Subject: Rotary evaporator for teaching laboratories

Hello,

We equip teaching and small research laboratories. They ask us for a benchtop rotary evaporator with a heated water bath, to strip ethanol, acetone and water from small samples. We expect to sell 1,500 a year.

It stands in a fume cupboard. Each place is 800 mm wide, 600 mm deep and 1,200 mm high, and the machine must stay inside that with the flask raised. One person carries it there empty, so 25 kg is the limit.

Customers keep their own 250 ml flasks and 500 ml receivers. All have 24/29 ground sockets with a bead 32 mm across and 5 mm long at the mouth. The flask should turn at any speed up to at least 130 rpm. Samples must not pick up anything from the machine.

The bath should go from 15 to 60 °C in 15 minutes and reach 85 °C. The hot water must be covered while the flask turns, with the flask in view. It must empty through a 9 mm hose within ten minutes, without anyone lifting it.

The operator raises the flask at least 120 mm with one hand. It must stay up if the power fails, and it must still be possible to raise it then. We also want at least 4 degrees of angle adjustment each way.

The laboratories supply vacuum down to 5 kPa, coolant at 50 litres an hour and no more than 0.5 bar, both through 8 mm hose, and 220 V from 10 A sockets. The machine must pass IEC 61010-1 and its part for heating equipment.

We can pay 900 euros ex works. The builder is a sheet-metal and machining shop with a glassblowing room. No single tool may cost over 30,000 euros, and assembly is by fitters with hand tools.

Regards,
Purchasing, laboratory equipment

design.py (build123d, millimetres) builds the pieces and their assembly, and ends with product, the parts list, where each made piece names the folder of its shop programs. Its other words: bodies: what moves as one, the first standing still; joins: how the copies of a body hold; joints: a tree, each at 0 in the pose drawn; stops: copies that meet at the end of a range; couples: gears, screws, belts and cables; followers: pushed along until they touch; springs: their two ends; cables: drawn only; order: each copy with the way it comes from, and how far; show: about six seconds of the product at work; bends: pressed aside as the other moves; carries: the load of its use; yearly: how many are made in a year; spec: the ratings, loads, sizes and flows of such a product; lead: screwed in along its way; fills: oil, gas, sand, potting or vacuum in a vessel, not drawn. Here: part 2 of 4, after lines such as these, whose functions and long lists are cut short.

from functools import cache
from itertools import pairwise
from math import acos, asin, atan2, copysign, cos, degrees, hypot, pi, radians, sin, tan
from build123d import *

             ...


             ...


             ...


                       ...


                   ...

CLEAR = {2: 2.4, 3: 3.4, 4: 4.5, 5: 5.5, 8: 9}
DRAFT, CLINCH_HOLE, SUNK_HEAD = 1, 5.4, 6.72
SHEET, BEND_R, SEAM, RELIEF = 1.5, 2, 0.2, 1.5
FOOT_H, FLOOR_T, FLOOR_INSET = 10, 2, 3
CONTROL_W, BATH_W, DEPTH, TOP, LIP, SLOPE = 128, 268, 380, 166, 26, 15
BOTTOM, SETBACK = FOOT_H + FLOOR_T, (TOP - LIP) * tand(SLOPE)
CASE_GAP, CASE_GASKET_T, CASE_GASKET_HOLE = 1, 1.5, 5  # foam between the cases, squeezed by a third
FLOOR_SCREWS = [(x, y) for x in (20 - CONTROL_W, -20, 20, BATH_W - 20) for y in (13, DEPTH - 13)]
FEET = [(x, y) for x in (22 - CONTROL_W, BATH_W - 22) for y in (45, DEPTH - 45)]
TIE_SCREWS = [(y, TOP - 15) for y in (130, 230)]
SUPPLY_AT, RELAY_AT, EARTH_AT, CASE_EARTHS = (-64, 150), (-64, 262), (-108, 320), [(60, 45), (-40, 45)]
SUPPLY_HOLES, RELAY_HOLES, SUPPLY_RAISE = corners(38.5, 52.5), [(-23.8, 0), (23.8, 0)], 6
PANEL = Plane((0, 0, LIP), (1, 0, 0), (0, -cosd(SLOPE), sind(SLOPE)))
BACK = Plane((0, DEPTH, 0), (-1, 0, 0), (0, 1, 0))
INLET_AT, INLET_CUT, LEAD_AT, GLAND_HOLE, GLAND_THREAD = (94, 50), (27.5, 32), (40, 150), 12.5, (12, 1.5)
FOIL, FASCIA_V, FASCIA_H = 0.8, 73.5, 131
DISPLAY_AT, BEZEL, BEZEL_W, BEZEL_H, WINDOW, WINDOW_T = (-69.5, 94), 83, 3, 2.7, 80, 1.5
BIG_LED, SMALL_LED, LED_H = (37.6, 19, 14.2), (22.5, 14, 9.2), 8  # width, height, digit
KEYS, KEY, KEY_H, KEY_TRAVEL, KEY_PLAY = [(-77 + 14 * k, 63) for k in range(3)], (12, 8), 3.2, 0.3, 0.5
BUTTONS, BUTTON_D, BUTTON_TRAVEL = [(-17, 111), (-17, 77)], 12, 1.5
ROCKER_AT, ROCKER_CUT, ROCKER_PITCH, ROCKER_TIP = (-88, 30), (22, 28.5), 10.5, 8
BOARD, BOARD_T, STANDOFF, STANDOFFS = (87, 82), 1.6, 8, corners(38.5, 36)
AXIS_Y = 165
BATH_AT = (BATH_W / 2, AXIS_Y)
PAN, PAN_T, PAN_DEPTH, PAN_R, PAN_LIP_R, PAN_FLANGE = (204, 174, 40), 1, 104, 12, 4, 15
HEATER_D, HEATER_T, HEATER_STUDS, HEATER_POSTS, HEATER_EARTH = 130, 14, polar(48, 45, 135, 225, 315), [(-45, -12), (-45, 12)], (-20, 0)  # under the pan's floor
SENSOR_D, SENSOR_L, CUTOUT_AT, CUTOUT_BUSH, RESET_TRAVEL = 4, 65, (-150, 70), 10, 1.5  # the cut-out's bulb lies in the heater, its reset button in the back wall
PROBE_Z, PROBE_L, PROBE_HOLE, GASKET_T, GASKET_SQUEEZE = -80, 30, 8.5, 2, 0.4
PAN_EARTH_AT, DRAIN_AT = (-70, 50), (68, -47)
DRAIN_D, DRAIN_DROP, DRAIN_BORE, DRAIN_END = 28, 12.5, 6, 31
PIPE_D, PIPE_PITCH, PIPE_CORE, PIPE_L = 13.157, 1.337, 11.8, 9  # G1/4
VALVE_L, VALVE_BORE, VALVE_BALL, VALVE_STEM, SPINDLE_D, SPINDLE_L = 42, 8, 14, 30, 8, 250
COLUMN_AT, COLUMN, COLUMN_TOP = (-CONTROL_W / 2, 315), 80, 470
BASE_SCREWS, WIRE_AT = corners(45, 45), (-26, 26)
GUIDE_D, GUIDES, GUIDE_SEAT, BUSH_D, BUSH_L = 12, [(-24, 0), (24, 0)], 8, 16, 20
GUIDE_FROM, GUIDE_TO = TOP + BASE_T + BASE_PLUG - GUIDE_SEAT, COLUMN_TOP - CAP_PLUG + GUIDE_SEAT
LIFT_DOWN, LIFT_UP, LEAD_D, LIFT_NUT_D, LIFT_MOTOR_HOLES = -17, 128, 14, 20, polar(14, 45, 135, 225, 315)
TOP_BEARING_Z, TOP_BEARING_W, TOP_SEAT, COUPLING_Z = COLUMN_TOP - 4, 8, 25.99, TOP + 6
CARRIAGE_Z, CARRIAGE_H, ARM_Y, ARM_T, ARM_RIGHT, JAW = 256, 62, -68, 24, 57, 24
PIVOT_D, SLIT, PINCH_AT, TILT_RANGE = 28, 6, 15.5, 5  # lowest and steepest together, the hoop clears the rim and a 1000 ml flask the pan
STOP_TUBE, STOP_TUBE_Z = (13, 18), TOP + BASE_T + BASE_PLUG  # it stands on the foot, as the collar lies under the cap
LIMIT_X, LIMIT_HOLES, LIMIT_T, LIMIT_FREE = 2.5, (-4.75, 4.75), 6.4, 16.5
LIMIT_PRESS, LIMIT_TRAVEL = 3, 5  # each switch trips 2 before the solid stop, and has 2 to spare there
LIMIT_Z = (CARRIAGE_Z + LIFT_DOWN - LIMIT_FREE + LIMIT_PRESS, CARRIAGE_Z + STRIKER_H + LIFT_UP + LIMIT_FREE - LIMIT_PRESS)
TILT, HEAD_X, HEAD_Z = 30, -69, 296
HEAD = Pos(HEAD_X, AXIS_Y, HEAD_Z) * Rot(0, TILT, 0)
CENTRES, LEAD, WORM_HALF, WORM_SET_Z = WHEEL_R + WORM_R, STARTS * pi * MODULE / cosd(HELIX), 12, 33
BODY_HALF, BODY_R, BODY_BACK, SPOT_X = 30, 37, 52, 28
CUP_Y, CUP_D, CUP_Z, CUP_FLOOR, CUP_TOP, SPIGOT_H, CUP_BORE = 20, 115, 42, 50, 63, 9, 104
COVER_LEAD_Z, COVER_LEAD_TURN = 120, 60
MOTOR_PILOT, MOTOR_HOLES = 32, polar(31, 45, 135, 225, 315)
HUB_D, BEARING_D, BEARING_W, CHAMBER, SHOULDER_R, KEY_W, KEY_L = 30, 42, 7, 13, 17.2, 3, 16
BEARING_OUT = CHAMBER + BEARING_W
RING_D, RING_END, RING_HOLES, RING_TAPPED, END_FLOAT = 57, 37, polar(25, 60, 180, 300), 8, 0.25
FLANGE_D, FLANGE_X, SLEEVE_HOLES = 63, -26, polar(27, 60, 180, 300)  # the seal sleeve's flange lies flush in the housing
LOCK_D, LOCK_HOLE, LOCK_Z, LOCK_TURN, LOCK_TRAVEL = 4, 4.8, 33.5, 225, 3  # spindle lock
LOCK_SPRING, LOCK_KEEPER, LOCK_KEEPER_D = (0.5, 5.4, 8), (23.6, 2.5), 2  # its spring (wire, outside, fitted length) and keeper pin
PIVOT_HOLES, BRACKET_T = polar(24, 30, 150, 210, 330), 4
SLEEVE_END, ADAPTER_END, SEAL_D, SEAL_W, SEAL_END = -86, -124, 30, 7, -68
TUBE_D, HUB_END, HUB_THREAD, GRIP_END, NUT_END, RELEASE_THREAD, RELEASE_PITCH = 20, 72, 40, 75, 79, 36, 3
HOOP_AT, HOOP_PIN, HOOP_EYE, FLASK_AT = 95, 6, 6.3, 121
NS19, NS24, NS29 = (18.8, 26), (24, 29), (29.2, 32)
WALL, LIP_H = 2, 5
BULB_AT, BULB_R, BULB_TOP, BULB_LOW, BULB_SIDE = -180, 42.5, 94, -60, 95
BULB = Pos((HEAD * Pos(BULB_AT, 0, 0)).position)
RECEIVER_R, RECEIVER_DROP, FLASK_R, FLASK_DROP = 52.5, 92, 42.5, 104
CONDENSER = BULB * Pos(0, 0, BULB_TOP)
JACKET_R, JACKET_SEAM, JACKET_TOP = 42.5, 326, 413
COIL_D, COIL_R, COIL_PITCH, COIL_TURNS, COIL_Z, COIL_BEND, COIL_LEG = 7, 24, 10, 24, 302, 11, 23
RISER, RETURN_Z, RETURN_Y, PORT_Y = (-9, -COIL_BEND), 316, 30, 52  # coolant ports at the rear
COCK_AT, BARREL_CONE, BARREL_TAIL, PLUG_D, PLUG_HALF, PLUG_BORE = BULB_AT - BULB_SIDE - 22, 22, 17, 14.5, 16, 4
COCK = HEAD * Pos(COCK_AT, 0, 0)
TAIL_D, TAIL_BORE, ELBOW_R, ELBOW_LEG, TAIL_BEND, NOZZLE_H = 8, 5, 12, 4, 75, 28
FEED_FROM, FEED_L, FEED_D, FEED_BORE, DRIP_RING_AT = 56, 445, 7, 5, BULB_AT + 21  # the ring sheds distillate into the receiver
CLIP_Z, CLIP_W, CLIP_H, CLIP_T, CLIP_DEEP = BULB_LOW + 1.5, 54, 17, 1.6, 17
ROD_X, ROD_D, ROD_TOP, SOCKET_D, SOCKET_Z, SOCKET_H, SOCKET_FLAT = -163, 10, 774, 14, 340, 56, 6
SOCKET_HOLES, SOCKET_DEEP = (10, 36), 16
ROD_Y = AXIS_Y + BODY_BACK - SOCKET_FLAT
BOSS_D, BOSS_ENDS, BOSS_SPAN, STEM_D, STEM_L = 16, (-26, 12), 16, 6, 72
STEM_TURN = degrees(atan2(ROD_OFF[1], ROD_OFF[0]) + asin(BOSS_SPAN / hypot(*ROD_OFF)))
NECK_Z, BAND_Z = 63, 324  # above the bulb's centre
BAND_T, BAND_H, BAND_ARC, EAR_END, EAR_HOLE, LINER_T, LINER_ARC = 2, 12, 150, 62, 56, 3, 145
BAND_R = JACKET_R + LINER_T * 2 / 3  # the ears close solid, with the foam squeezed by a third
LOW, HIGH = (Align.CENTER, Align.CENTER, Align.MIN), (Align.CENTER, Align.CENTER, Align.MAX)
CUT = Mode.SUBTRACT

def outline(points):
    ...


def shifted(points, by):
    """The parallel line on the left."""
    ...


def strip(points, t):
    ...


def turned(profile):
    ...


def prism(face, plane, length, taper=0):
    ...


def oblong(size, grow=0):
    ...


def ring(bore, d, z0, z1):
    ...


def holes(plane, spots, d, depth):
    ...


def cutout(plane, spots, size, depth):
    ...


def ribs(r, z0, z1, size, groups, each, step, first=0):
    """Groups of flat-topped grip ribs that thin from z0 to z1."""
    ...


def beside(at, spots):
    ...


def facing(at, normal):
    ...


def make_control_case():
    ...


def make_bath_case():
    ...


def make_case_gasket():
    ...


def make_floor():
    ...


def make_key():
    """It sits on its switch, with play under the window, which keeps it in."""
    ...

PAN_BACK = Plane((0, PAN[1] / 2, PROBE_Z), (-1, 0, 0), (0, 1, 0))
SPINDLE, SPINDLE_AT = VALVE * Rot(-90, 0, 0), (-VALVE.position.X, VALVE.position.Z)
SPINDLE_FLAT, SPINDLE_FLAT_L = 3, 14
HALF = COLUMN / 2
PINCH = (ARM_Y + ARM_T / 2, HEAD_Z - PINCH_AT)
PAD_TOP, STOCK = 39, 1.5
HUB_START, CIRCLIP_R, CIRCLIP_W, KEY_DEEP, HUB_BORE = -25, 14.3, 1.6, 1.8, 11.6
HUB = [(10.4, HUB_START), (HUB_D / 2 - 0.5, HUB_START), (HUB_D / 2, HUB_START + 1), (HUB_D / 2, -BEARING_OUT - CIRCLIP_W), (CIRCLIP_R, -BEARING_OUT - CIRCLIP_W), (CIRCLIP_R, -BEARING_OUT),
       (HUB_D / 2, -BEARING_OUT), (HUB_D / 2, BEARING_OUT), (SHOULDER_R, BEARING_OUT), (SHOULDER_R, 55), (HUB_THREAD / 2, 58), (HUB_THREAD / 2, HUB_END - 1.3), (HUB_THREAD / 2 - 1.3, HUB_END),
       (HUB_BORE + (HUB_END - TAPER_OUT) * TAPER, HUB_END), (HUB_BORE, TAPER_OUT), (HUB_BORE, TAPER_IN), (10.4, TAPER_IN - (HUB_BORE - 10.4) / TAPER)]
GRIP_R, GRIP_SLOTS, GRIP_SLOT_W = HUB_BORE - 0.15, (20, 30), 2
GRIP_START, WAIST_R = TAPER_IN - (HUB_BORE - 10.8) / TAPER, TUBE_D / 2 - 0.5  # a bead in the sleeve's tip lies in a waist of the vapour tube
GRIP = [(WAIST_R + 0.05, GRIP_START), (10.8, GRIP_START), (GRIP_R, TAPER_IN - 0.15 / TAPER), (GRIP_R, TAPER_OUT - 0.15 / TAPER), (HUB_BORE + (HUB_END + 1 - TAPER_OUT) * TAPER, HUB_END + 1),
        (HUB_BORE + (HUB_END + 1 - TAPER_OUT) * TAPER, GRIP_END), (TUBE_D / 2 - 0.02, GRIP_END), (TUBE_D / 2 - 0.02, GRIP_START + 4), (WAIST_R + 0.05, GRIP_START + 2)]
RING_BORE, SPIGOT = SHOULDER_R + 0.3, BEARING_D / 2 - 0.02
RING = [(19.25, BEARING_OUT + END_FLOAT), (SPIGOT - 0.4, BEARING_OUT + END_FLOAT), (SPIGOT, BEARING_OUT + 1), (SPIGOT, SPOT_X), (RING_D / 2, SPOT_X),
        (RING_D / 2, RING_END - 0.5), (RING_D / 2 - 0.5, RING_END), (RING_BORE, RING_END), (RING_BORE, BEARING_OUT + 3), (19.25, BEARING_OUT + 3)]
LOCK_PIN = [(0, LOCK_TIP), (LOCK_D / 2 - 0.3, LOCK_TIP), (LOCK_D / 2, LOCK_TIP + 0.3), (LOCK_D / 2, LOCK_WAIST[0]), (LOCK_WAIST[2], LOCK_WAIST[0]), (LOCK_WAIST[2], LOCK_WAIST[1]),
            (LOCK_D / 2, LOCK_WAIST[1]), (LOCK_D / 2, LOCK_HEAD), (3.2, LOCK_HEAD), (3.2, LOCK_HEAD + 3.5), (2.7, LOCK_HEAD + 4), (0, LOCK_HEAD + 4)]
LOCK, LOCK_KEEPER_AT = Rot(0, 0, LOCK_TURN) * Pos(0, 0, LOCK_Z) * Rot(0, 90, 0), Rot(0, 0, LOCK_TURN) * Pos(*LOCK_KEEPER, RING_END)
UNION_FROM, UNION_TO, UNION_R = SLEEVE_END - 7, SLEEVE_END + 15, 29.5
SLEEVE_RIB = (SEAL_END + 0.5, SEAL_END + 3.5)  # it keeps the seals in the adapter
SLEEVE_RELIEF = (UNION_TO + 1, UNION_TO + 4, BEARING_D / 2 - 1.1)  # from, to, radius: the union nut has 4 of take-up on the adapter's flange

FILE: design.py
SLEEVE = [(18.05, SLEEVE_END), (BEARING_D / 2 - 1, SLEEVE_END), (BEARING_D / 2, SLEEVE_END + 1), (BEARING_D / 2, SLEEVE_RELIEF[0]), (SLEEVE_RELIEF[2], SLEEVE_RELIEF[0]),
          (SLEEVE_RELIEF[2], SLEEVE_RELIEF[1]), (BEARING_D / 2, SLEEVE_RELIEF[1]), (BEARING_D / 2, -BODY_HALF), (FLANGE_D / 2, -BODY_HALF), (FLANGE_D / 2, FLANGE_X), (SPIGOT, FLANGE_X),
          (SPIGOT, -BEARING_OUT - 0.8), (SPIGOT - 0.4, -BEARING_OUT), (19.25, -BEARING_OUT), (19.25, -BEARING_OUT - 7), (18.05, -BEARING_OUT - 8),
          (18.05, SLEEVE_RIB[1]), (13.5, SLEEVE_RIB[1]), (13.5, SLEEVE_RIB[0]), (18.05, SLEEVE_RIB[0])]
ADAPTER = [(NS24[0] / 2, ADAPTER_END), (15.5, ADAPTER_END), (16.5, ADAPTER_END + 1), (16.5, SLEEVE_END - 4), (19.7, SLEEVE_END - 4), (19.7, SLEEVE_END), (17.95, SLEEVE_END),
           (17.95, SEAL_END - 0.5), (17.45, SEAL_END), (SEAL_D / 2 + 0.4, SEAL_END), (SEAL_D / 2, SEAL_END - 1.2), (SEAL_D / 2, SEAL_END - 2 * SEAL_W),
           (NS24[0] / 2 - NS24[1] / 20, SEAL_END - 2 * SEAL_W), (NS24[0] / 2 - NS24[1] / 20, ADAPTER_END + NS24[1])]


def make_hub():
    with BuildPart() as hub:
        add(turned(HUB))
        with BuildSketch(Plane.YZ.offset(HUB_D / 2 - KEY_DEEP)):
            SlotOverall(KEY_L, KEY_W, rotation=90)
        extrude(amount=KEY_W, mode=CUT)
        holes(Plane(LOCK).offset(SHOULDER_R), [(0, 0)], LOCK_HOLE, 2 * SHOULDER_R)
    return hub.part


def make_clamping_sleeve():
    """Slit from both ends, so that the hub's two tapers close it on the glass."""
    with BuildPart() as sleeve:
        add(turned(GRIP))
        cutout(Plane.XY.offset(GRIP_END), [(0, 0)], (40, GRIP_SLOT_W), GRIP_SLOTS[1])
        cutout(Plane.XY.offset(GRIP_START + GRIP_SLOTS[0]), [(0, 0)], (GRIP_SLOT_W, 40), GRIP_SLOTS[0])
    return sleeve.part


def make_bearing_ring():
    with BuildPart() as body:
        add(turned(RING))
        with Locations(Plane.XY.offset(RING_END)), Locations(*RING_HOLES):
            CounterSinkHole(CLEAR[3] / 2, SUNK_HEAD / 2, RING_END - SPOT_X, 90)
        holes(Plane(LOCK).offset(RING_D / 2), [(0, 0)], LOCK_D + 0.1, RING_D / 2)
        holes(Plane(LOCK_KEEPER_AT), [(0, 0)], LOCK_KEEPER_D, RING_END - SPOT_X)
    return body.part


def make_lock_pin():
    """Held down, it enters the hub, so that the nuts can be tightened or undone; a spring pin in its waist keeps it in."""
    return turned(LOCK_PIN)


def make_lock_spring():
    wire, outside, fitted = LOCK_SPRING
    return ring(outside - 2 * wire, outside, 0, fitted)


def make_seal_sleeve():
    with BuildPart() as sleeve:
        add(turned(SLEEVE))
        with Locations(*[Pos(x, y, -BODY_HALF) * Rot(180, 0, 0) for x, y in SLEEVE_HOLES]):
            CounterSinkHole(CLEAR[3] / 2, SUNK_HEAD / 2, BODY_HALF + FLANGE_X, 90)
    return sleeve.part


def make_adapter():
    return turned(ADAPTER)


def make_union_nut():
    floor = SLEEVE_END - 4
    with BuildPart() as nut:
        add(turned([(16.8, UNION_FROM), (UNION_R - 0.6, UNION_FROM, 4), (UNION_R, UNION_TO), (UNION_R - 2.4, UNION_TO), (UNION_R - 2.8, floor, 1), (23.9, floor, 1),
                    (23.5, UNION_TO), (BEARING_D / 2, UNION_TO), (BEARING_D / 2, floor), (16.9, floor)]))
        ribs(UNION_R - 0.5, UNION_TO, UNION_FROM + 5, 1.3, 6, 4, 6.5)
    return nut.part


NUT_FROM, NUT_STEP, NUT_R, NUT_TIP = RING_END + 1, 57, 31, 97


def make_clamping_nut():
    with BuildPart() as nut:
        add(turned([(NUT_R - 2.8, NUT_FROM), (NUT_R, NUT_FROM), (NUT_R - 0.5, NUT_STEP, 2), (24, NUT_STEP, 1), (23.6, NUT_END, 1), (RELEASE_THREAD / 2, NUT_END), (RELEASE_THREAD / 2, NUT_TIP),
                    (14.8, NUT_TIP), (14.4, NUT_END), (10.6, NUT_END), (10.5, GRIP_END), (HUB_THREAD / 2, GRIP_END), (HUB_THREAD / 2, NUT_STEP - 3), (NUT_R - 3.2, NUT_STEP - 3, 1)]))
        ribs(NUT_R - 0.3, NUT_FROM, NUT_STEP - 2, 1.5, 6, 4, 7, 15)
        ribs(22.8, NUT_STEP - 1, NUT_END - 1, 2.8, 6, 1, 0, 45)
    return nut.part


TAKE_UP = 1.5  # left for drawing the flask onto its cone
RELEASE_R, RELEASE_FROM, RELEASE_END = 21.5, NUT_END + TAKE_UP, FLASK_AT - 1
HOOP_Z, HOOP_T, HOOP_R, HOOP_ARM, HOOP_NOTCH = FLASK_AT + LIP_H + 0.6 - HOOP_AT, 3.5, 25.4, 7, 14.3
TRUNNION = [(0, RELEASE_R - 1), (HOOP_PIN / 2, RELEASE_R - 1), (HOOP_PIN / 2, HOOP_R - 1.1), (HOOP_PIN / 2 - 0.7, HOOP_R - 0.5), (0, HOOP_R - 0.5)]


def make_release_nut():
    """Screwed in, it draws the hoop against the flask's lip; screwed out, it pushes the flask off."""
    with BuildPart() as nut:
        add(turned([(RELEASE_THREAD / 2, RELEASE_FROM), (RELEASE_R, RELEASE_FROM), (RELEASE_R - 0.3, NUT_TIP + 4), (18.5, RELEASE_END, 1), (13.9, RELEASE_END), (14, RELEASE_END - 3),
                    (15.8, RELEASE_END - 3), (RELEASE_THREAD / 2, NUT_TIP + 4)]))
        ribs(RELEASE_R, RELEASE_FROM, NUT_TIP + 3, 2.3, 2, 4, 22)
        with Locations((0, 0, HOOP_AT)), Locations(Rot(90, 0, 0), Rot(-90, 0, 0)):
            add(turned(TRUNNION))
    return nut.part


def make_hoop(drilled=True):
    """Its arms spring over the release nut's trunnions; the plate's notch goes round the flask's neck, behind its lip."""
    with BuildPart() as hoop:
        with BuildSketch(Plane.XY.offset(HOOP_Z)):
            add(outline([(-HOOP_R + 1, -HOOP_R, 15), (14, -HOOP_R, 4), (14, -HOOP_NOTCH, 3), (-HOOP_NOTCH, -HOOP_NOTCH, HOOP_NOTCH),
                         (-HOOP_NOTCH, HOOP_NOTCH, HOOP_NOTCH), (14, HOOP_NOTCH, 3), (14, HOOP_R, 4), (-HOOP_R + 1, HOOP_R, 15)]))
        extrude(amount=HOOP_T, dir=(0, 0, 1), taper=DRAFT)
        with BuildPart() as arms:
            add(prism(outline([(-HOOP_ARM - 1, HOOP_Z), (-HOOP_ARM, -HOOP_ARM, HOOP_ARM - 0.5), (HOOP_ARM, -HOOP_ARM, HOOP_ARM - 0.5), (HOOP_ARM + 1, HOOP_Z)]), Plane.XZ.offset(-HOOP_R), 2 * HOOP_R))
            add(prism(outline([(RELEASE_R + 0.2, HOOP_Z), (RELEASE_R + 0.65, -HOOP_ARM), (HOOP_R - 0.6, -HOOP_ARM), (HOOP_R - 0.1, HOOP_Z)]), Plane.YZ.offset(-10), 20), mode=Mode.INTERSECT)
            mirror(about=Plane.XZ)
        if drilled:
            holes(Plane.XZ.offset(HOOP_R), [(0, 0)], HOOP_EYE, 2 * HOOP_R)
    return hoop.part


# The pivot stands on the bracket, z to the rear; the pinch screw in its notch retains it and limits the tilt
PIVOT_COLLAR = COLUMN_AT[1] + ARM_Y - AXIS_Y - BODY_BACK - BRACKET_T
PIVOT_R, PIVOT_END, PIVOT_FLANGE = PIVOT_D / 2 - 0.02, PIVOT_COLLAR + ARM_T, 6
PIVOT = [(0, 0), (30.5, 0), (31, 0.5), (31, PIVOT_FLANGE), (18, PIVOT_FLANGE), (18, PIVOT_COLLAR), (PIVOT_R, PIVOT_COLLAR), (PIVOT_R, PIVOT_END - 1), (PIVOT_R - 1, PIVOT_END), (0, PIVOT_END)]
NOTCH_AT, NOTCH_W = PIVOT_R * cos(acos((PINCH_AT - 4) / PIVOT_R) + radians(TILT_RANGE)), 9
FLANGE_HOLES = [(x * cosd(TILT) - y * sind(TILT), x * sind(TILT) + y * cosd(TILT)) for x, y in PIVOT_HOLES]


def make_pivot():
    with BuildPart() as pivot:
        add(turned(PIVOT))
        holes(Plane.XY.offset(PIVOT_FLANGE), FLANGE_HOLES, CLEAR[5], PIVOT_FLANGE)
        with Locations((0, -NOTCH_AT - 5, PIVOT_COLLAR + ARM_T / 2)):
            Box(40, 10, NOTCH_W, mode=CUT)
    return pivot.part


# ---------------------------------------------------------------- support rod

def on_head(x, z):
    p = (HEAD.inverse() * Pos(x, AXIS_Y, z)).position
    return p.X, p.Z


def make_bracket():
    """The rod's socket swings on the lower screw; the upper one runs in a slot, to set the rod parallel to the condenser."""
    low = on_head(ROD_X, SOCKET_Z + SOCKET_HOLES[0])
    with BuildPart() as plate:
        with BuildSketch():
            add(outline([(BODY_HALF, -20, 4), (BODY_HALF, PAD_TOP - 1, 4), (-118, PAD_TOP - 1, 25), (-137, 29, 5), (-109, -20, 5)]))
            with Locations(*PIVOT_HOLES):
                Circle(CLEAR[5] / 2, mode=CUT)
            with Locations(low):
                Circle(2.1, mode=CUT)
            with BuildLine(mode=Mode.PRIVATE) as arc:
                CenterArc(low, SOCKET_HOLES[1] - SOCKET_HOLES[0], 90 + TILT + TILT_RANGE, -4 * TILT_RANGE)
            SlotArc(arc.line.edges()[0], CLEAR[4], mode=CUT)
        extrude(amount=BRACKET_T, dir=(0, 0, 1))
    return plate.part


def bar(d, z0, z1, edge=0.5):
    return [(0, z0), (d / 2 - edge, z0), (d / 2, z0 + edge), (d / 2, z1 - edge), (d / 2 - edge, z1), (0, z1)]


ROD_L = ROD_TOP - SOCKET_Z - SOCKET_H
ROD = bar(ROD_D, -SOCKET_DEEP, ROD_L, 1)


def make_rod():
    return turned(ROD)


def make_rod_socket():
    with BuildPart() as socket:
        add(turned(bar(SOCKET_D, 0, SOCKET_H)))
        holes(Plane.XY.offset(SOCKET_H), [(0, 0)], ROD_D + 0.1, SOCKET_DEEP)
        cutout(Plane.XZ.offset(-SOCKET_FLAT), [(0, SOCKET_H / 2)], (SOCKET_D, SOCKET_H), 2)
        holes(Plane.XZ.offset(SOCKET_D / 2), [(0, z) for z in SOCKET_HOLES], 4, SOCKET_D)
    return socket.part


def make_bosshead():
    """The rod passes along y, the stem along x; a thumb screw in each end bears on them."""
    with BuildPart() as boss:
        add(turned(bar(BOSS_D, *BOSS_ENDS, 1)))
        holes(Plane.XZ.offset(BOSS_D / 2), [(0, 0)], ROD_D + 0.1, BOSS_D)
        holes(Plane.YZ.offset(BOSS_D / 2), [(0, -BOSS_SPAN)], STEM_D + 0.1, BOSS_D)
        holes(Plane.XY.offset(BOSS_ENDS[1]), [(0, 0)], 4, BOSS_ENDS[1])
        holes(Plane.XY.offset(-BOSS_SPAN), [(0, 0)], 4, -BOSS_SPAN - BOSS_ENDS[0])
    return boss.part


def make_stem():
    return turned(bar(STEM_D, 0, STEM_L))


def make_band():
    """Half a ring with an ear at each end, on the side of +y."""
    ear, apex = BAND_R / sind(BAND_ARC / 2), BAND_R / cosd(BAND_ARC / 2)
    with BuildPart() as body:
        inside = [(-EAR_END, 0), (-ear, 0, BEND_R + BAND_T), (0, apex, BAND_R), (ear, 0, BEND_R + BAND_T), (EAR_END, 0)]
        add(prism(strip(inside, BAND_T), Plane.XY.offset(-BAND_H / 2), BAND_H))
        holes(Plane.XZ, [(-EAR_HOLE, 0), (EAR_HOLE, 0)], CLEAR[4], BAND_T)
    return body.part


def make_liner():
    with BuildPart() as liner:
        with BuildSketch(Plane.XZ.rotated((0, 0, 90 - LINER_ARC / 2))), Locations((BAND_R - LINER_T / 2, 0)):
            Rectangle(LINER_T, BAND_H)
        revolve(axis=Axis.Z, revolution_arc=LINER_ARC)
    return liner.part


NECK_R, NECK_H, NECK_STEM, NECK_BOSS = NS29[0] / 2 + 1.8, 10, 19, 27


def make_neck_clip():
    """A C that springs round the bulb's top socket; its stem lies along x."""
    with BuildPart() as clip:
        with BuildSketch():
            Circle(NECK_R + 3)
            with Locations((NECK_BOSS - 5, 0)):
                Rectangle(10, NECK_H)
            Circle(NECK_R, mode=CUT)
            with Locations((-NECK_R, 0)):
                Rectangle(2 * NECK_R, 2 * NECK_R - 2.5, mode=CUT)
        extrude(amount=NECK_H / 2, both=True, taper=DRAFT)
        holes(Plane.YZ.offset(NECK_BOSS), [(0, 0)], STEM_D - 0.05, NECK_BOSS - NECK_STEM)
    return clip.part


# ---------------------------------------------------------------- glass: (outside, room), each rising in z

def taper(ns, z, way):
    """The ground face, from its wide end at z."""
    return [(ns[0] / 2, z), (ns[0] / 2 - ns[1] / 20, z + way * ns[1])]


def socket_r(ns):
    return ns[0] / 2 + 1.8


def socket(ns, z):
    """A beaded socket with its mouth at z, facing up."""
    r, (mouth, end) = socket_r(ns), taper(ns, z, -1)
    return [(r, z - LIP_H - 1), (r + 2.4, z - LIP_H + 1, 1.8), (r + 2.4, z, 1.8), mouth], [(r - WALL, end[1] - 4), end, mouth]


def cone(ns, z, neck):
    """A cone that hangs from its wide end at z, under a bulge for the clip."""
    wide, tip = taper(ns, z, -1)
    return [tip, wide, (wide[0] + 1.4, z + 2.5, 2), (wide[0] + 1.4, z + 5.5, 2), (neck, z + 8.5, 2)], [(tip[0] - WALL, tip[1]), (wide[0] - WALL, z), (neck - WALL, z + 8.5)]


def shoulder(r, z, neck, angle, blend, way):
    """From the equator of a ball at z to its neck, above or below."""
    corner = z + way * r * tand(angle / 2)
    return [(r, corner, r), (neck, corner + way * (r - neck) / tand(angle), blend)][::way]


def body(outer, first=None, last=None):
    """An even wall along `outer`, with a ready-made end before and after it."""
    room = shifted([(outer[0][0], outer[0][1] - 1)] * bool(first) + outer + [(outer[-1][0], outer[-1][1] + 1)] * bool(last), WALL)
    first, last = first or ([], []), last or ([], [])
    return first[0] + outer + last[0], first[1] + room[bool(first[0]):len(room) - bool(last[0])] + last[1]


def flipped(glass):
    return tuple([(p[0], -p[1], *p[2:]) for p in line[::-1]] for line in glass)


def flask(r, drop, angle, blend):
    return body([(0, -drop - r), (r, -drop - r, r)] + shoulder(r, -drop, socket_r(NS24), angle, blend, 1), last=socket(NS24, 0))


RECEIVER, FLASK = flask(RECEIVER_R, RECEIVER_DROP, 68, 8), flask(FLASK_R, FLASK_DROP, 30, 20)
BULB_MAIN = body(shoulder(BULB_R, 0, 11.5, 62, 8, -1) + shoulder(BULB_R, 0, socket_r(NS29), 52, 14, 1), cone(NS24, BULB_LOW, 11.5), socket(NS29, BULB_TOP))
BULB_CONE = flipped(body([(11.5, 10 - BULB_R)], cone(NS24, BULB_AT - ADAPTER_END, 11.5)))  # it stands into the bulb, to keep condensate out of the shaft
BULB_SOCKET = body([(16, 30), (16, 42, 20), (socket_r(NS19), 56, 20)], last=socket(NS19, BULB_SIDE))
JACKET = body([(13.5, 27, 8), (JACKET_R, 40, 14), (JACKET_R, JACKET_SEAM)], cone(NS29, 0, 13.5))
JACKET_HEAD = body([(JACKET_R, JACKET_SEAM), (JACKET_R, 342, 16), (socket_r(NS24), 356, 8)], last=socket(NS24, JACKET_TOP))
NOZZLE = body([(10, 20, 6), (TAIL_D / 2 + 0.3, NOZZLE_H - 3, 2), (TAIL_D / 2 + 0.3, NOZZLE_H)], cone(NS24, 0, 10))
TUBE_START = SLEEVE_END - 4
TUBE_STEM = [(TUBE_D / 2 - 1.1, TUBE_START), (TUBE_D / 2, TUBE_START + 4), (TUBE_D / 2, GRIP_START - 1), (WAIST_R, GRIP_START - 0.1), (WAIST_R, GRIP_START + 2.5),
             (TUBE_D / 2, GRIP_START + 5), (TUBE_D / 2, NUT_END - 1)]  # ground, with a lead-in for the seals' lips
TUBE_BLANK = flipped(body([(12, -NUT_END - 5, 3), (TUBE_D / 2, 1 - NUT_END), (TUBE_D / 2, -TUBE_START)], cone(NS24, -FLASK_AT, 12)))
VAPOUR_TUBE = (TUBE_STEM + TUBE_BLANK[0][2:], TUBE_BLANK[1])
OLIVE = ([(4, 0), (4, 3, 2), (5.2, 5.5, 1.5), (3.9, 9.5, 2), (5.2, 12, 1.5), (3.6, 18)], [(TAIL_BORE / 2, 0), (TAIL_BORE / 2, 18)])
PLUG_TAPER = taper((PLUG_D, 2 * PLUG_HALF), PLUG_HALF, -1)[::-1]
BARREL = ([(9.5, -PLUG_HALF), (9.5, 3 - PLUG_HALF), (8.6, 5 - PLUG_HALF), (10, PLUG_HALF - 5), (11.2, PLUG_HALF - 3), (11.2, PLUG_HALF)], PLUG_TAPER)
COCK_TAPER = taper(NS19, BARREL_CONE, 1)
COCK_CONE = ([(5, 0), (5, 12, 2), (10, 17, 2), (10, BARREL_CONE - 1), *COCK_TAPER, (FEED_BORE / 2 + 0.15, FEED_FROM - 2, 2), (FEED_BORE / 2 + 0.15, FEED_FROM + 10)],
             [(PLUG_BORE / 2, 0), (PLUG_BORE / 2, 13), (7.4, 19, 2), (6.1, 47, 2), (1.5, FEED_FROM - 3), (1.5, FEED_FROM + 10)])
COCK_TAIL = ([(TAIL_D / 2, 0), (TAIL_D / 2, BARREL_TAIL)], [(PLUG_BORE / 2, 0), (PLUG_BORE / 2, BARREL_TAIL)])
PLUG_GROOVE, PLUG_TOP, HANDLE_D, HANDLE_Z = 2.1, 37, 6, 31  # the ring of 2.5, squeezed in the groove, draws the plug in
PLUG_STEM = [(0, -PLUG_HALF - 7), (5.5, -PLUG_HALF - 7, 2), (5.5, -PLUG_HALF - PLUG_GROOVE), (4.4, -PLUG_HALF - PLUG_GROOVE), (4.4, -PLUG_HALF), *PLUG_TAPER, (PLUG_D / 2, PLUG_TOP - 1), (PLUG_D / 2 - 1, PLUG_TOP), (0, PLUG_TOP)]
HANDLE = bar(HANDLE_D, -18, 18, 1)

COIL_LOW = COIL_Z - COIL_TURNS * COIL_PITCH
PORTS = [Plane(at, (1, 0, 0), (0, 1, 0)) for at in ((COIL_R, COIL_LEG, COIL_Z), (RISER[0], RETURN_Y, RETURN_Z))]
PORT_L = PORT_Y - RETURN_Y
PORT = ([(TAIL_D / 2, 0), (TAIL_D / 2, PORT_L)], [(TAIL_BORE / 2, 0), (TAIL_BORE / 2, PORT_L)])
BULB_ARMS = [(facing((0, 0, 0), (cosd(TILT), 0, -sind(TILT))), BULB_CONE, True), (facing((0, 0, 0), (-cosd(TILT), 0, sind(TILT))), BULB_SOCKET, False)]
COCK_ARMS = [(facing((0, 0, 0), (1, 0, 0)), COCK_CONE, False), (facing((0, 0, 0), (-1, 0, 0)), COCK_TAIL, False)]
JACKET_ARMS = [(plane, PORT, True) for plane in PORTS]


def filled(line):
    return turned([(0, line[0][1])] * (line[0][0] > 1e-6) + line + [(0, line[-1][1])] * (line[-1][0] > 1e-6))


def blown(glass, arms=()):
    """A turned vessel with side arms; an arm that is ring-sealed stands on into the room."""
    with BuildPart() as vessel:
        add(filled(glass[0]))
        for plane, arm, sealed in arms:
            if not sealed:
                add(plane * filled(arm[0]))
        add(filled(glass[1]), mode=CUT)
        for plane, arm, sealed in arms:
            if sealed:
                add(plane * filled(arm[0]))
            add(plane * filled(arm[1]), mode=CUT)
    return vessel.part


def make_receiver(): return blown(RECEIVER)
def make_flask(): return blown(FLASK)
def make_bulb(): return blown(BULB_MAIN, BULB_ARMS)
def make_jacket(): return blown(JACKET, JACKET_ARMS)
def make_jacket_head(): return blown(JACKET_HEAD)
def make_nozzle(): return blown(NOZZLE)
def make_vapour_tube(): return blown(VAPOUR_TUBE)
def make_olive(): return blown(OLIVE)
def make_cock_body(): return blown(BARREL, COCK_ARMS)


def make_cock_plug():
    with BuildPart() as plug:
        add(turned(PLUG_STEM))
        holes(Plane.XZ.offset(10), [(0, 0)], PLUG_BORE, 20)
        holes(Plane.YZ.offset(10), [(0, HANDLE_Z)], HANDLE_D - 0.05, 20)
    return plug.part


def make_cock_handle():
    return turned(HANDLE)


def glass_tube(edges, d, bore):
    with BuildPart() as tube:
        with BuildSketch(facing(edges[0] @ 0, edges[0] % 0)):
            Circle(d / 2)
            Circle(bore / 2, mode=CUT)
        sweep(path=Wire(edges))
    return tube.part


def elbow_end(angle):
    return Pos(-ELBOW_R, 0, ELBOW_LEG) * Rot(0, -angle, 0) * Pos(ELBOW_R, 0, ELBOW_LEG)


def elbow(angle):
    end = elbow_end(angle)
    with BuildLine() as path:
        leg = Line((0, 0, 0), (0, 0, ELBOW_LEG))
        arc = TangentArc(leg @ 1, (end * Pos(0, 0, -ELBOW_LEG)).position, tangent=(0, 0, 1))
        Line(arc @ 1, end.position)
    return glass_tube(path.edges(), TAIL_D, TAIL_BORE)


def make_nozzle_elbow(): return elbow(90)
def make_cock_elbow(): return elbow(TAIL_BEND)


def make_coil():
    """Down the helix, in toward the middle, up inside the turns and out to the rear."""
    with BuildLine() as tail:
        inward = TangentArc((COIL_R, 0, COIL_LOW), (COIL_R - COIL_BEND, RISER[1], COIL_LOW), tangent=(0, -1, 0))
        FilletPolyline(inward @ 1, (*RISER, COIL_LOW), (*RISER, RETURN_Z), PORTS[1].origin, radius=COIL_BEND)
    with BuildPart() as lap:
        with BuildSketch(Plane.XZ), Locations((COIL_R, COIL_LOW)):
            Circle(COIL_D / 2)
            Circle(TAIL_BORE / 2, mode=CUT)
        sweep(path=Edge.make_helix(COIL_PITCH, COIL_PITCH, COIL_R, center=(0, 0, COIL_LOW)), is_frenet=True)
    lengths = [glass_tube([Edge.make_line(PORTS[0].origin, (COIL_R, 0, COIL_Z))], COIL_D, TAIL_BORE), glass_tube(tail.edges(), COIL_D, TAIL_BORE)]
    lengths += [Pos(0, 0, k * COIL_PITCH) * lap.part for k in range(COIL_TURNS)]
    with BuildPart() as coil:
        add(lengths[0].fuse(*lengths[1:], glue=True, tol=1e-3), clean=False)
    return coil.part


DRIP = [(0, -24), (2, -24, 1.5), (3, -10), (3, 0), (0, 0)]


def make_drip_tip():
    return turned(DRIP)


def make_feed_tube():
    return ring(FEED_BORE, FEED_D, 0, FEED_L)


def clip_room():
    """The hollow of the joint clip, open to the rear, with the web that joins its two forks left standing."""
    with BuildPart() as room:
        add(prism(oblong((CLIP_W, CLIP_H, CLIP_H / 2 - 0.5), 0.3 - CLIP_T), Plane.XZ.offset(-CLIP_DEEP - 3), 2 * CLIP_DEEP + 8, 0.6))
        add(prism(outline([(-1, -CLIP_DEEP), (1, -CLIP_DEEP), (1.5, -30), (-1.5, -30)]), Plane.XY.offset(-CLIP_H), 2 * CLIP_H), mode=CUT)
    return room.part


def make_joint_clip():
    """Two forks, whose jaws spring 0.6 a side over the cone's neck and the socket."""
    with BuildPart() as clip:
        add(prism(oblong((CLIP_W, CLIP_H, CLIP_H / 2 - 0.5)), Plane.XZ.offset(-30), 60))
        with BuildSketch():
            add(outline([(-CLIP_W / 2 - 2, -5), (-12, -CLIP_DEEP - 2, 12), (12, -CLIP_DEEP - 2, 12), (CLIP_W / 2 + 2, -5), (CLIP_W / 2 + 2, 5), (14, 11), (-14, 11), (-CLIP_W / 2 - 2, 5)]))
        extrude(amount=CLIP_H, both=True, taper=DRAFT, mode=Mode.INTERSECT)
        add(clip_room(), mode=CUT)
        for z, r in ((CLIP_H / 2, 11.6), (0, socket_r(NS24) + 0.1)):
            holes(Plane.XY.offset(z), [(0, 0)], 2 * r, CLIP_H / 2)
            cutout(Plane.XY.offset(z), [(0, 10)], (2 * r - 1.4, 20), CLIP_H / 2)
    return clip.part


# ---------------------------------------------------------------- bought parts

def screw(d, length, head, high, crown=0.6):
    return turned([(0, -length), (d / 2 - 0.3, -length), (d / 2, 0.3 - length), (d / 2, 0), (head / 2, 0), (head / 2, high, crown * high), (0, high)])


def pan_screw(d, length):
    head, high = {2: (4, 1.6), 2.9: (5.5, 2.4), 3: (5.6, 2.4), 3.5: (6.6, 2.9), 4: (8, 3.1)}[d]
    with BuildPart() as part:
        add(screw(d, length, head, high))
        for size in ((d, d / 5), (d / 5, d)):
            cutout(Plane.XY.offset(high), [(0, 0)], size, high / 2)
    return part.part


def hexagon(flats, z0, z1):
    with BuildPart() as part:
        with BuildSketch(Plane.XY.offset(z0)):
            RegularPolygon(flats / 2, 6, major_radius=False)
        extrude(amount=z1 - z0)
    return part.part


def nut(d, flats, high):
    return hexagon(flats, 0, high) - pin(d, 0, high)


def block(size, z0, z1, spots=((0, 0),)):
    with BuildPart() as part:
        with Locations(Plane.XY.offset(z0)), Locations(*spots):
            Box(*size, z1 - z0, align=LOW)
    return part.part


def pin(d, z0, z1):
    return turned([(0, z0), (d / 2, z0), (d / 2, z1), (0, z1)])


def flatted(d, z0, z1, flat, flat_from):
    return pin(d, z0, z1) - block((d, d), flat_from, z1, [(flat + d / 2, 0)])


def outer_ring(inner, d, wide):
    r, lip = d / 2, d / 2 - (d - inner) / 4
    return turned([(inner / 2 + 0.05, 0.3), (lip, 0.3), (lip, 0), (r, 0), (r, wide), (lip, wide), (lip, wide - 0.3), (inner / 2 + 0.05, wide - 0.3)])


def led_digits(size):
    """Three figures of seven bars on their light guide."""
    w, h, digit = size
    with BuildPart() as digits:
        add(block((w - 2, h - 2), LED_H - 2, LED_H - 1))
        for x in (-w / 3, 0, w / 3):
            add(block((0.36 * digit, 0.11 * digit), LED_H - 1, LED_H, [(x, k * 0.44 * digit) for k in (-1, 0, 1)]))
            add(block((0.11 * digit, 0.36 * digit), LED_H - 1, LED_H, beside((x, 0), corners(0.26 * digit, 0.22 * digit))))
    return digits.part


def led_case(size):
    return block(size[:2], 0, LED_H) - led_digits(size)


ROCKERS = [(-ROCKER_PITCH / 2, 0), (ROCKER_PITCH / 2, 0)]
ROCKER_TABS = [(x, y) for x, _ in ROCKERS for y in (-9, 0, 9)]


def make_rocker_frame():
    with BuildPart() as frame:
        add(block((25, 33), 0, 2.2) + block(ROCKER_CUT, -17, 0) + block((6.3, 0.8), -26, -17, ROCKER_TABS))
        add(prism(outline([(-14, -8), (14, -8), (15, -2.6), (-15, -2.6)]), Plane.YZ.offset(-4), 8))
        cutout(Plane.XY.offset(2.2), ROCKERS, (8.2, 25), 7.2)
        add(Rot(0, 90, 0) * pin(2, -11, 11))
    return frame.part


def make_rocker():
    return prism(outline([(-11, -2), (11, -2), (11, 5.5), (-11, 5.5, 0, 4.3)]), Plane.YZ.offset(-4), 8) - Rot(0, 90, 0) * pin(2.05, -5, 5)


def make_button_body():
    return turned([(0, -18), (6, -18), (6, 0), (7, 0), (7, 1), (6, 1.5), (4.55, 1.5), (4.55, -3), (0, -3)]) + block((0.5, 2.8), -23, -18, [(-2.5, 0), (2.5, 0)])


def make_pot():
    return turned([(0, -8.5), (8.25, -8.5), (8.25, 0), (3.5, 0), (3.5, 7), (3.02, 7), (3.02, 0), (0, 0)]) + block((14, 10), -2.5, -1, [(0, -12)]) + block((1, 2), -0.5, 1.4, [(7.7, 0)])


def make_speed_knob():
    with BuildPart() as knob:
        add(turned([(7, 0), (14, 0), (14, 1.5), (10.5, 4), (9.7, 19, 1), (8, 19), (8, 18.5), (0, 18.5), (0, 5), (7, 5)]))
        ribs(9.8, 3.5, 17.5, 1, 20, 1, 0)
        add(block((1.2, 5), 1, 4, [(0, -11.5)]))
        add(Pos(0, 0, -SHEET - FOIL - 0.6) * flatted(6, 0, 20, 1.5, 10), mode=CUT)
    return knob.part


def make_inlet():
    with BuildPart() as inlet:
        add(block((31, 36), 0, 3) + block(INLET_CUT, -24, 0) + block((0.8, 6.3), -32, -24, [(-7, 0), (7, 0), (0, 9)]))
        add(prism(outline([(-13.5, -8), (13.5, -8), (14.5, -1.75), (-14.5, -1.75)]), Plane.XZ.offset(-4), 8))
        add(prism(outline([(-12, -3), (12, -3), (12, 8), (7, 13), (-7, 13), (-12, 8)]), Plane.XY.offset(3), -17), mode=CUT)
        add(block((2, 4), -14, -1, [(-7, 3), (7, 3)]) + block((2, 4), -14, 1, [(0, 7)]))
    return inlet.part


def make_supply():
    with BuildPart() as supply:
        add(block((97, 129), 0, 30))
        cutout(Plane.XY.offset(30), [(0, 56)], (80, 17), 14)
        holes(Plane.XY.offset(3), SUPPLY_HOLES, 3, 3)
    return supply.part


def make_relay():
    with BuildPart() as relay:
        add(block((60, 45), 0, 23))
        cutout(Plane.XY.offset(23), RELAY_HOLES, (12.4, 11), 20)
        holes(Plane.XY.offset(3), RELAY_HOLES, 4.5, 3)
    return relay.part


def make_grommet():
    return turned([(4, -SHEET - 3), (5.8, -SHEET - 3), (6.8, -SHEET), (6, -SHEET), (6, 0), (8, 0), (8, 2), (4, 2)])


def make_gland():
    return turned([(0, -8), (6, -8), (6, 5.5), (8.4, 5.5), (8.4, 17), (6, 22), (0, 22)]) + hexagon(15, 0, 3.5) - pin(6, -8, 22)


GASKET_Z, STUD_FLANGE = GASKET_SQUEEZE - GASKET_T - PAN_T, 0.8
SENSOR, SENSOR_SCREW_Y = Pos(0, HEATER_D / 2, -HEATER_T / 2) * Rot(-90, 0, 0), HEATER_D / 2 - 6


def make_heater():
    """The element is cast into a plate, which has two terminals, an earth stud and a pocket for the cut-out's bulb."""
    with BuildPart() as heater:
        add(pin(HEATER_D, -HEATER_T, 0))
        holes(Plane.XY, HEATER_STUDS, 5, HEATER_T)
        holes(Plane.XY, HEATER_STUDS, 8, 1.5)
        holes(Plane(SENSOR), [(0, 0)], SENSOR_D + 0.05, SENSOR_L)
        holes(Plane.XY.offset(-HEATER_T / 2), [(0, SENSOR_SCREW_Y)], 4, HEATER_T / 2)
        with Locations(Plane.XY.offset(-HEATER_T)):
            with Locations(*HEATER_POSTS):
                add(pin(8, -6, 0) + block((6.3, 0.8), -14, -6))
            with Locations(HEATER_EARTH):
                add(pin(4, -10, 0))
    return heater.part


def make_cutout():
    with BuildPart() as switch:
        add(block((36, 30), -28, 0) + pin(CUTOUT_BUSH, 0, 9) + block((6.3, 0.8), -37, -28, [(-11, 0), (11, 0)]))
        holes(Plane.XY.offset(9), [(0, 0)], 6.1, 8)
    return switch.part


def make_valve_body():
    end = VALVE_L / 2
    with BuildPart() as valve:
        add(pin(PIPE_D, -end, 0) + pin(19, PIPE_L - end, end) + Rot(0, 0, 30) * (hexagon(20, PIPE_L - end, PIPE_L + 5 - end) + hexagon(20, end - 11, end)) + Rot(-90, 0, 0) * pin(13, 0, 15))
        holes(Plane.XY.offset(end), [(0, 0)], VALVE_BORE, VALVE_L)
        holes(Plane.XY.offset(end), [(0, 0)], PIPE_D, PIPE_L + 1)
        holes(Plane.XZ, [(0, 0)], SPINDLE_D + 0.05, 15)
        Sphere(VALVE_BALL / 2 + 0.03, rotation=(0, 0, -90), mode=CUT)
    return valve.part


def make_valve_ball():
    """Drawn shut."""
    with BuildPart() as ball:
        Sphere(VALVE_BALL / 2, rotation=(0, 0, 90))
        add(flatted(SPINDLE_D, 0, VALVE_STEM, SPINDLE_FLAT, VALVE_STEM - SPINDLE_FLAT_L))
        holes(Plane.YZ.offset(VALVE_BALL / 2), [(0, 0)], VALVE_BORE, VALVE_BALL)
    return ball.part


def make_drain_barb():
    teeth = [p for z in (12, 16, 20, 24) for p in ((4.2, z), (5, z), (5, z + 0.5))]
    with BuildPart() as barb:
        add(turned([(0, -8), (PIPE_D / 2, -8), (PIPE_D / 2, 0), (4.2, 0), *teeth, (4.2, 28), (0, 28)]) + hexagon(17, 0, 6))
        holes(Plane.XY.offset(28), [(0, 0)], DRAIN_BORE, 36)
    return barb.part


def make_drain_knob():
    return pin(16, -12, 4) + prism(oblong((40, 6, 2.9)), Plane.XY.offset(-8), 14) - flatted(SPINDLE_D - 0.08, -12, 0, SPINDLE_FLAT, -12)


def make_lift_motor():
    with BuildPart() as motor:
        add(pin(36, -33, 0) + pin(35.8, -90, -33) + pin(21.95, 0, 2.5) + block((0.5, 4), -96, -90, [(-13, 0), (13, 0)]))
        holes(Plane.XY, LIFT_MOTOR_HOLES, 3, 7)
        holes(Plane.XY.offset(2.5), [(0, 0)], 8.04, 12.5)
    return motor.part

def make_drive_motor():
    with BuildPart() as motor:
        add(pin(72, 0, 5) + pin(52, 5, 92) + pin(MOTOR_PILOT - 0.04, -2.5, 0) + block((12, 6), 92, 98, [(0, 12)]))
        holes(Plane.XY.offset(5), MOTOR_HOLES, CLEAR[4], 5)
        holes(Plane.XY.offset(10), [(0, 0)], 8.04, 12.5)
    return motor.part


def collar(bore, d, high, screws):
    with BuildPart() as part:
        add(ring(bore, d, 0, high))
        holes(Plane.YZ.offset(d / 2), [(0, z) for z in screws], 4, d / 2)
    return part.part


PLUNGER = Pos(-LIMIT_X, 0, LIMIT_T / 2) * Rot(-90, 0, 0)


def make_limit_switch():
    with BuildPart() as switch:
        add(block((19.8, 10.2), 0, LIMIT_T, [(0, 2.2)]) + block((0.5, 6.4), 1.6, 4.8, [(x, -6.1) for x in (-8, 0.8, 8)]))
        holes(Plane.XY.offset(LIMIT_T), [(x, 0) for x in LIMIT_HOLES], 2.35, LIMIT_T)
        add(PLUNGER * pin(5.5, 7, 11))
        add(PLUNGER * pin(3.1, 3.3, 11), mode=CUT)
    return switch.part


def knurled_screw(length, head=12):
    with BuildPart() as part:
        add(screw(4, length, head, 7, 0.2))
        ribs(head / 2 - 0.3, 0, 5.5, 0.8, 16, 1, 0)
    return part.part


def sunk_screw(length):
    return turned([(0, -length), (1.5, -length), (1.5, 1.5 - SUNK_HEAD / 2), (SUNK_HEAD / 2, 0), (0, 0)])


def weld_stud(length):
    return pin(5.5, 0, STUD_FLANGE) + pin(4, 0, length)


def make_lip_seal():
    r = TUBE_D / 2
    return turned([(r + 1, 0), (SEAL_D / 2 + 0.15, 0), (SEAL_D / 2 + 0.15, SEAL_W), (SEAL_D / 2 - 1.2, SEAL_W), (SEAL_D / 2 - 1.2, 1.5), (r + 2, 1.5), (r + 2, 6), (r + 0.5, 6), (r - 0.3, 4.8), (r + 1, 2)])


def at(plane, spots, z=0):
    return [plane.location * Pos(x, y, z) for x, y in spots]


def along(point, way):
    return facing(point, way).location


OVER = Rot(180, 0, 0)
FRONT, UNDER_PANEL = PANEL.offset(FOIL), -SHEET - FOIL
BOARD_AT = PANEL.location * Pos(*DISPLAY_AT, -STANDOFF) * Rot(0, 180, 0)
LIFT, PAN_AT = Pos(*COLUMN_AT), Pos(*BATH_AT, TOP)
PAN_WALL, PAN_UNDER = Plane(PAN_AT * PAN_BACK.location), PAN_AT * Pos(0, 0, -PAN_DEPTH)
CUTOUT, COUPLINGS = BACK.location * Pos(*CUTOUT_AT, -SHEET), [LIFT * Pos(0, 0, COUPLING_Z), SPINDLE * Pos(0, 0, VALVE_STEM - SPINDLE_FLAT_L)]
LIMITS = [LIFT * Plane((LIMIT_X, HALF - SHEET - LIMIT_T * (way > 0), z), (1, 0, 0), (0, way, 0)).location for z, way in zip(LIMIT_Z, (-1, 1))]
CLINCHED = [LIFT * p * OVER for p in at(Plane.XY, BASE_SCREWS, TOP - SHEET)] + at(Plane.XY, FEET, BOTTOM) + [p * OVER for p in at(Plane.XY, beside(RELAY_AT, RELAY_HOLES), FOOT_H)]
STUDS = [Pos(*EARTH_AT, FOOT_H)] + [p * OVER for p in at(BACK, CASE_EARTHS)]
EARTHS = [p * Pos(0, 0, t) for p, t in zip(STUDS + [PAN_UNDER * Pos(*p) * OVER for p in (PAN_EARTH_AT, HEATER_EARTH)], (FLOOR_T, SHEET, SHEET, STUD_FLANGE, HEATER_T))]  # on bare metal: floor, both cases, pan, heater
HEATER_FIXINGS = [PAN_UNDER * p * OVER for p in at(Plane.XY, HEATER_STUDS)]
CABLE_GLANDS = [BACK.location * Pos(*LEAD_AT), *[HEAD * along((x, CUP_Y + y, COVER_LEAD_Z), (x, y, 0)) for x, y in polar(CUP_D / 2, COVER_LEAD_TURN)], LIFT * Pos(*WIRE_AT, STOP_TUBE_Z)]
COLLAR = LIFT * Pos(*GUIDES[1], CARRIAGE_Z + CARRIAGE_H + LIFT_UP) * Rot(0, 0, 90)
TILT_SCREW = LIFT * Pos(ARM_RIGHT, *PINCH) * Rot(0, 90, 0)
MOTOR, WORM_AT = HEAD * Pos(0, CENTRES, CUP_FLOOR), HEAD * Pos(0, CENTRES, 0) * Rot(0, 0, 90)
PIVOT_AT = Plane((HEAD_X, AXIS_Y + BODY_BACK + BRACKET_T, HEAD_Z), (-1, 0, 0), (0, 1, 0)).location
SOCKET = Pos(ROD_X, ROD_Y, SOCKET_Z)
STEMS = [BULB * Pos(0, 0, z) * Rot(0, 0, STEM_TURN) for z in (NECK_Z, BAND_Z)]
BOSSES = [Plane((ROD_X, ROD_Y, s.position.Z), (cosd(STEM_TURN), sind(STEM_TURN), 0), (sind(STEM_TURN), -cosd(STEM_TURN), 0)).location for s in STEMS]
BAND = BULB * Pos(0, 0, BAND_Z)
NOZZLE_AT = CONDENSER * Pos(0, 0, JACKET_TOP)
NOZZLE_TAIL, COCK_TAIL_AT = NOZZLE_AT * Pos(0, 0, NOZZLE_H), COCK * Pos(-BARREL_TAIL, 0, 0) * Rot(0, -90, 0)
OLIVES = [NOZZLE_TAIL * elbow_end(90), COCK_TAIL_AT * elbow_end(TAIL_BEND)] + [CONDENSER * p.location * Pos(0, 0, PORT_L) for p in PORTS]

if __name__ == "__main__":
    key, bosshead, stem, olive, liner = make_key(), make_bosshead(), make_stem(), make_olive(), make_liner()
    m3x6, m4x8, m4x10, m4x12, m2x10, m4x16, m3x10, m3x20 = (pan_screw(*size) for size in ((3, 6), (4, 8), (4, 10), (4, 12), (2, 10), (4, 16), (3, 10), (3, 20)))
    st35, st29, m5x20, set_screw, m4_nut = pan_screw(3.5, 9.5), pan_screw(2.9, 9.5), screw(5, 20, 8.5, 5, 0.1), pin(4, -6, 0) - hexagon(2, -2, 0), nut(4, 7, 3.2)
    ring_screw, sleeve_screw, coupling, spacer = sunk_screw(16), sunk_screw(10), collar(8.02, 20, 28, [7, 22]), ring(3.2, 6, 0, SUPPLY_RAISE)
    foot = turned([(2.15, 0), (10, 0), (8.5, -FOOT_H, 1), (4.5, -FOOT_H), (4.5, -2.8), (2.15, -2.8)])
    clinch_nut, heater_stud, weld_nut = ring(4, CLINCH_HOLE, -0.9, 0) + ring(4, 7.9, 0, 2), weld_stud(20), block((7, 7), 0, 3.5) - pin(4, 0, 3.5)
    earth_stud, m2_nut, gland, gland_lock, band = pin(4, 0, 12), nut(2, 4, 1.6), make_gland(), nut(12, 15, 5), make_band()
    tact_switch, tact_plunger = block((6, 6), 0, 3.6) - pin(3.6, 2, 3.6), pin(3.5, 2 + KEY_TRAVEL, STANDOFF)
    rocker, button_body, button, button_nut = make_rocker(), make_button_body(), pin(9, BUTTON_TRAVEL - 3, 3), nut(12, 14, 2.5)
    big_case, big_digits, grommet, thumb_screw, lip_seal = led_case(BIG_LED), led_digits(BIG_LED), make_grommet(), knurled_screw(12), make_lip_seal()
    guide, bush, stop_collar = turned(bar(GUIDE_D, GUIDE_FROM, GUIDE_TO)), ring(GUIDE_D + 0.04, BUSH_D + 0.04, 0, BUSH_L), collar(GUIDE_D + 0.03, 24, 12, [6])
    limit_switch, limit_plunger = make_limit_switch(), PLUNGER * pin(3, 3.5 + LIMIT_TRAVEL, LIMIT_FREE)
    hub_inner, hub_outer = ring(HUB_D, 2 * SHOULDER_R + 0.2, 0, BEARING_W), outer_ring(2 * SHOULDER_R + 0.2, BEARING_D, BEARING_W)
    lock_washer, standoff, disc_spring = ring(4.3, 8, 0, 0.5), ring(3, 4.2, 0, STANDOFF), ring(4.3, 9, 0, 1)
    assembly = Compound(children=[
        Location() * make_control_case(),  # Control case-1
        Location() * make_bath_case(),  # Bath case-1
        Plane.YZ.offset(-CASE_GASKET_T).location * make_case_gasket(),  # Case gasket-1
        *[p * Rot(0, -90, 0) * st35 for p in (Pos(-SHEET - CASE_GAP, y, z) for y, z in TIE_SCREWS)],  # Case screw
        Location() * make_floor(),  # Floor plate-1
        *[p * OVER * st35 for p in at(Plane.XY, FLOOR_SCREWS, FOOT_H)],  # Floor screw
        *[p * foot for p in at(Plane.XY, FEET, FOOT_H)],  # Foot
        *[p * OVER * m4x8 for p in at(Plane.XY, FEET, FOOT_H - 2.8)],  # Foot screw
        *[p * spacer for p in at(Plane.XY, beside(SUPPLY_AT, SUPPLY_HOLES), BOTTOM)],  # Supply spacer
        Pos(*SUPPLY_AT, BOTTOM + SUPPLY_RAISE) * make_supply(),  # Power supply-1
        *[p * OVER * m3x10 for p in at(Plane.XY, beside(SUPPLY_AT, SUPPLY_HOLES), FOOT_H)],  # Supply screw
        Pos(*RELAY_AT, BOTTOM) * make_relay(),  # Heater relay-1
        *[p * m4x8 for p in at(Plane.XY, beside(RELAY_AT, RELAY_HOLES), BOTTOM + 3)],  # Relay screw
        *[p * earth_stud for p in STUDS],  # Earth stud
        *[p * lock_washer for p in EARTHS],  # Lock washer
        *[p * Pos(0, 0, 0.5) * m4_nut for p in EARTHS],  # Earth nut
        *[p * clinch_nut for p in CLINCHED],  # Clinch nut
        BACK.location * Pos(*INLET_AT) * make_inlet(),  # Mains inlet-1
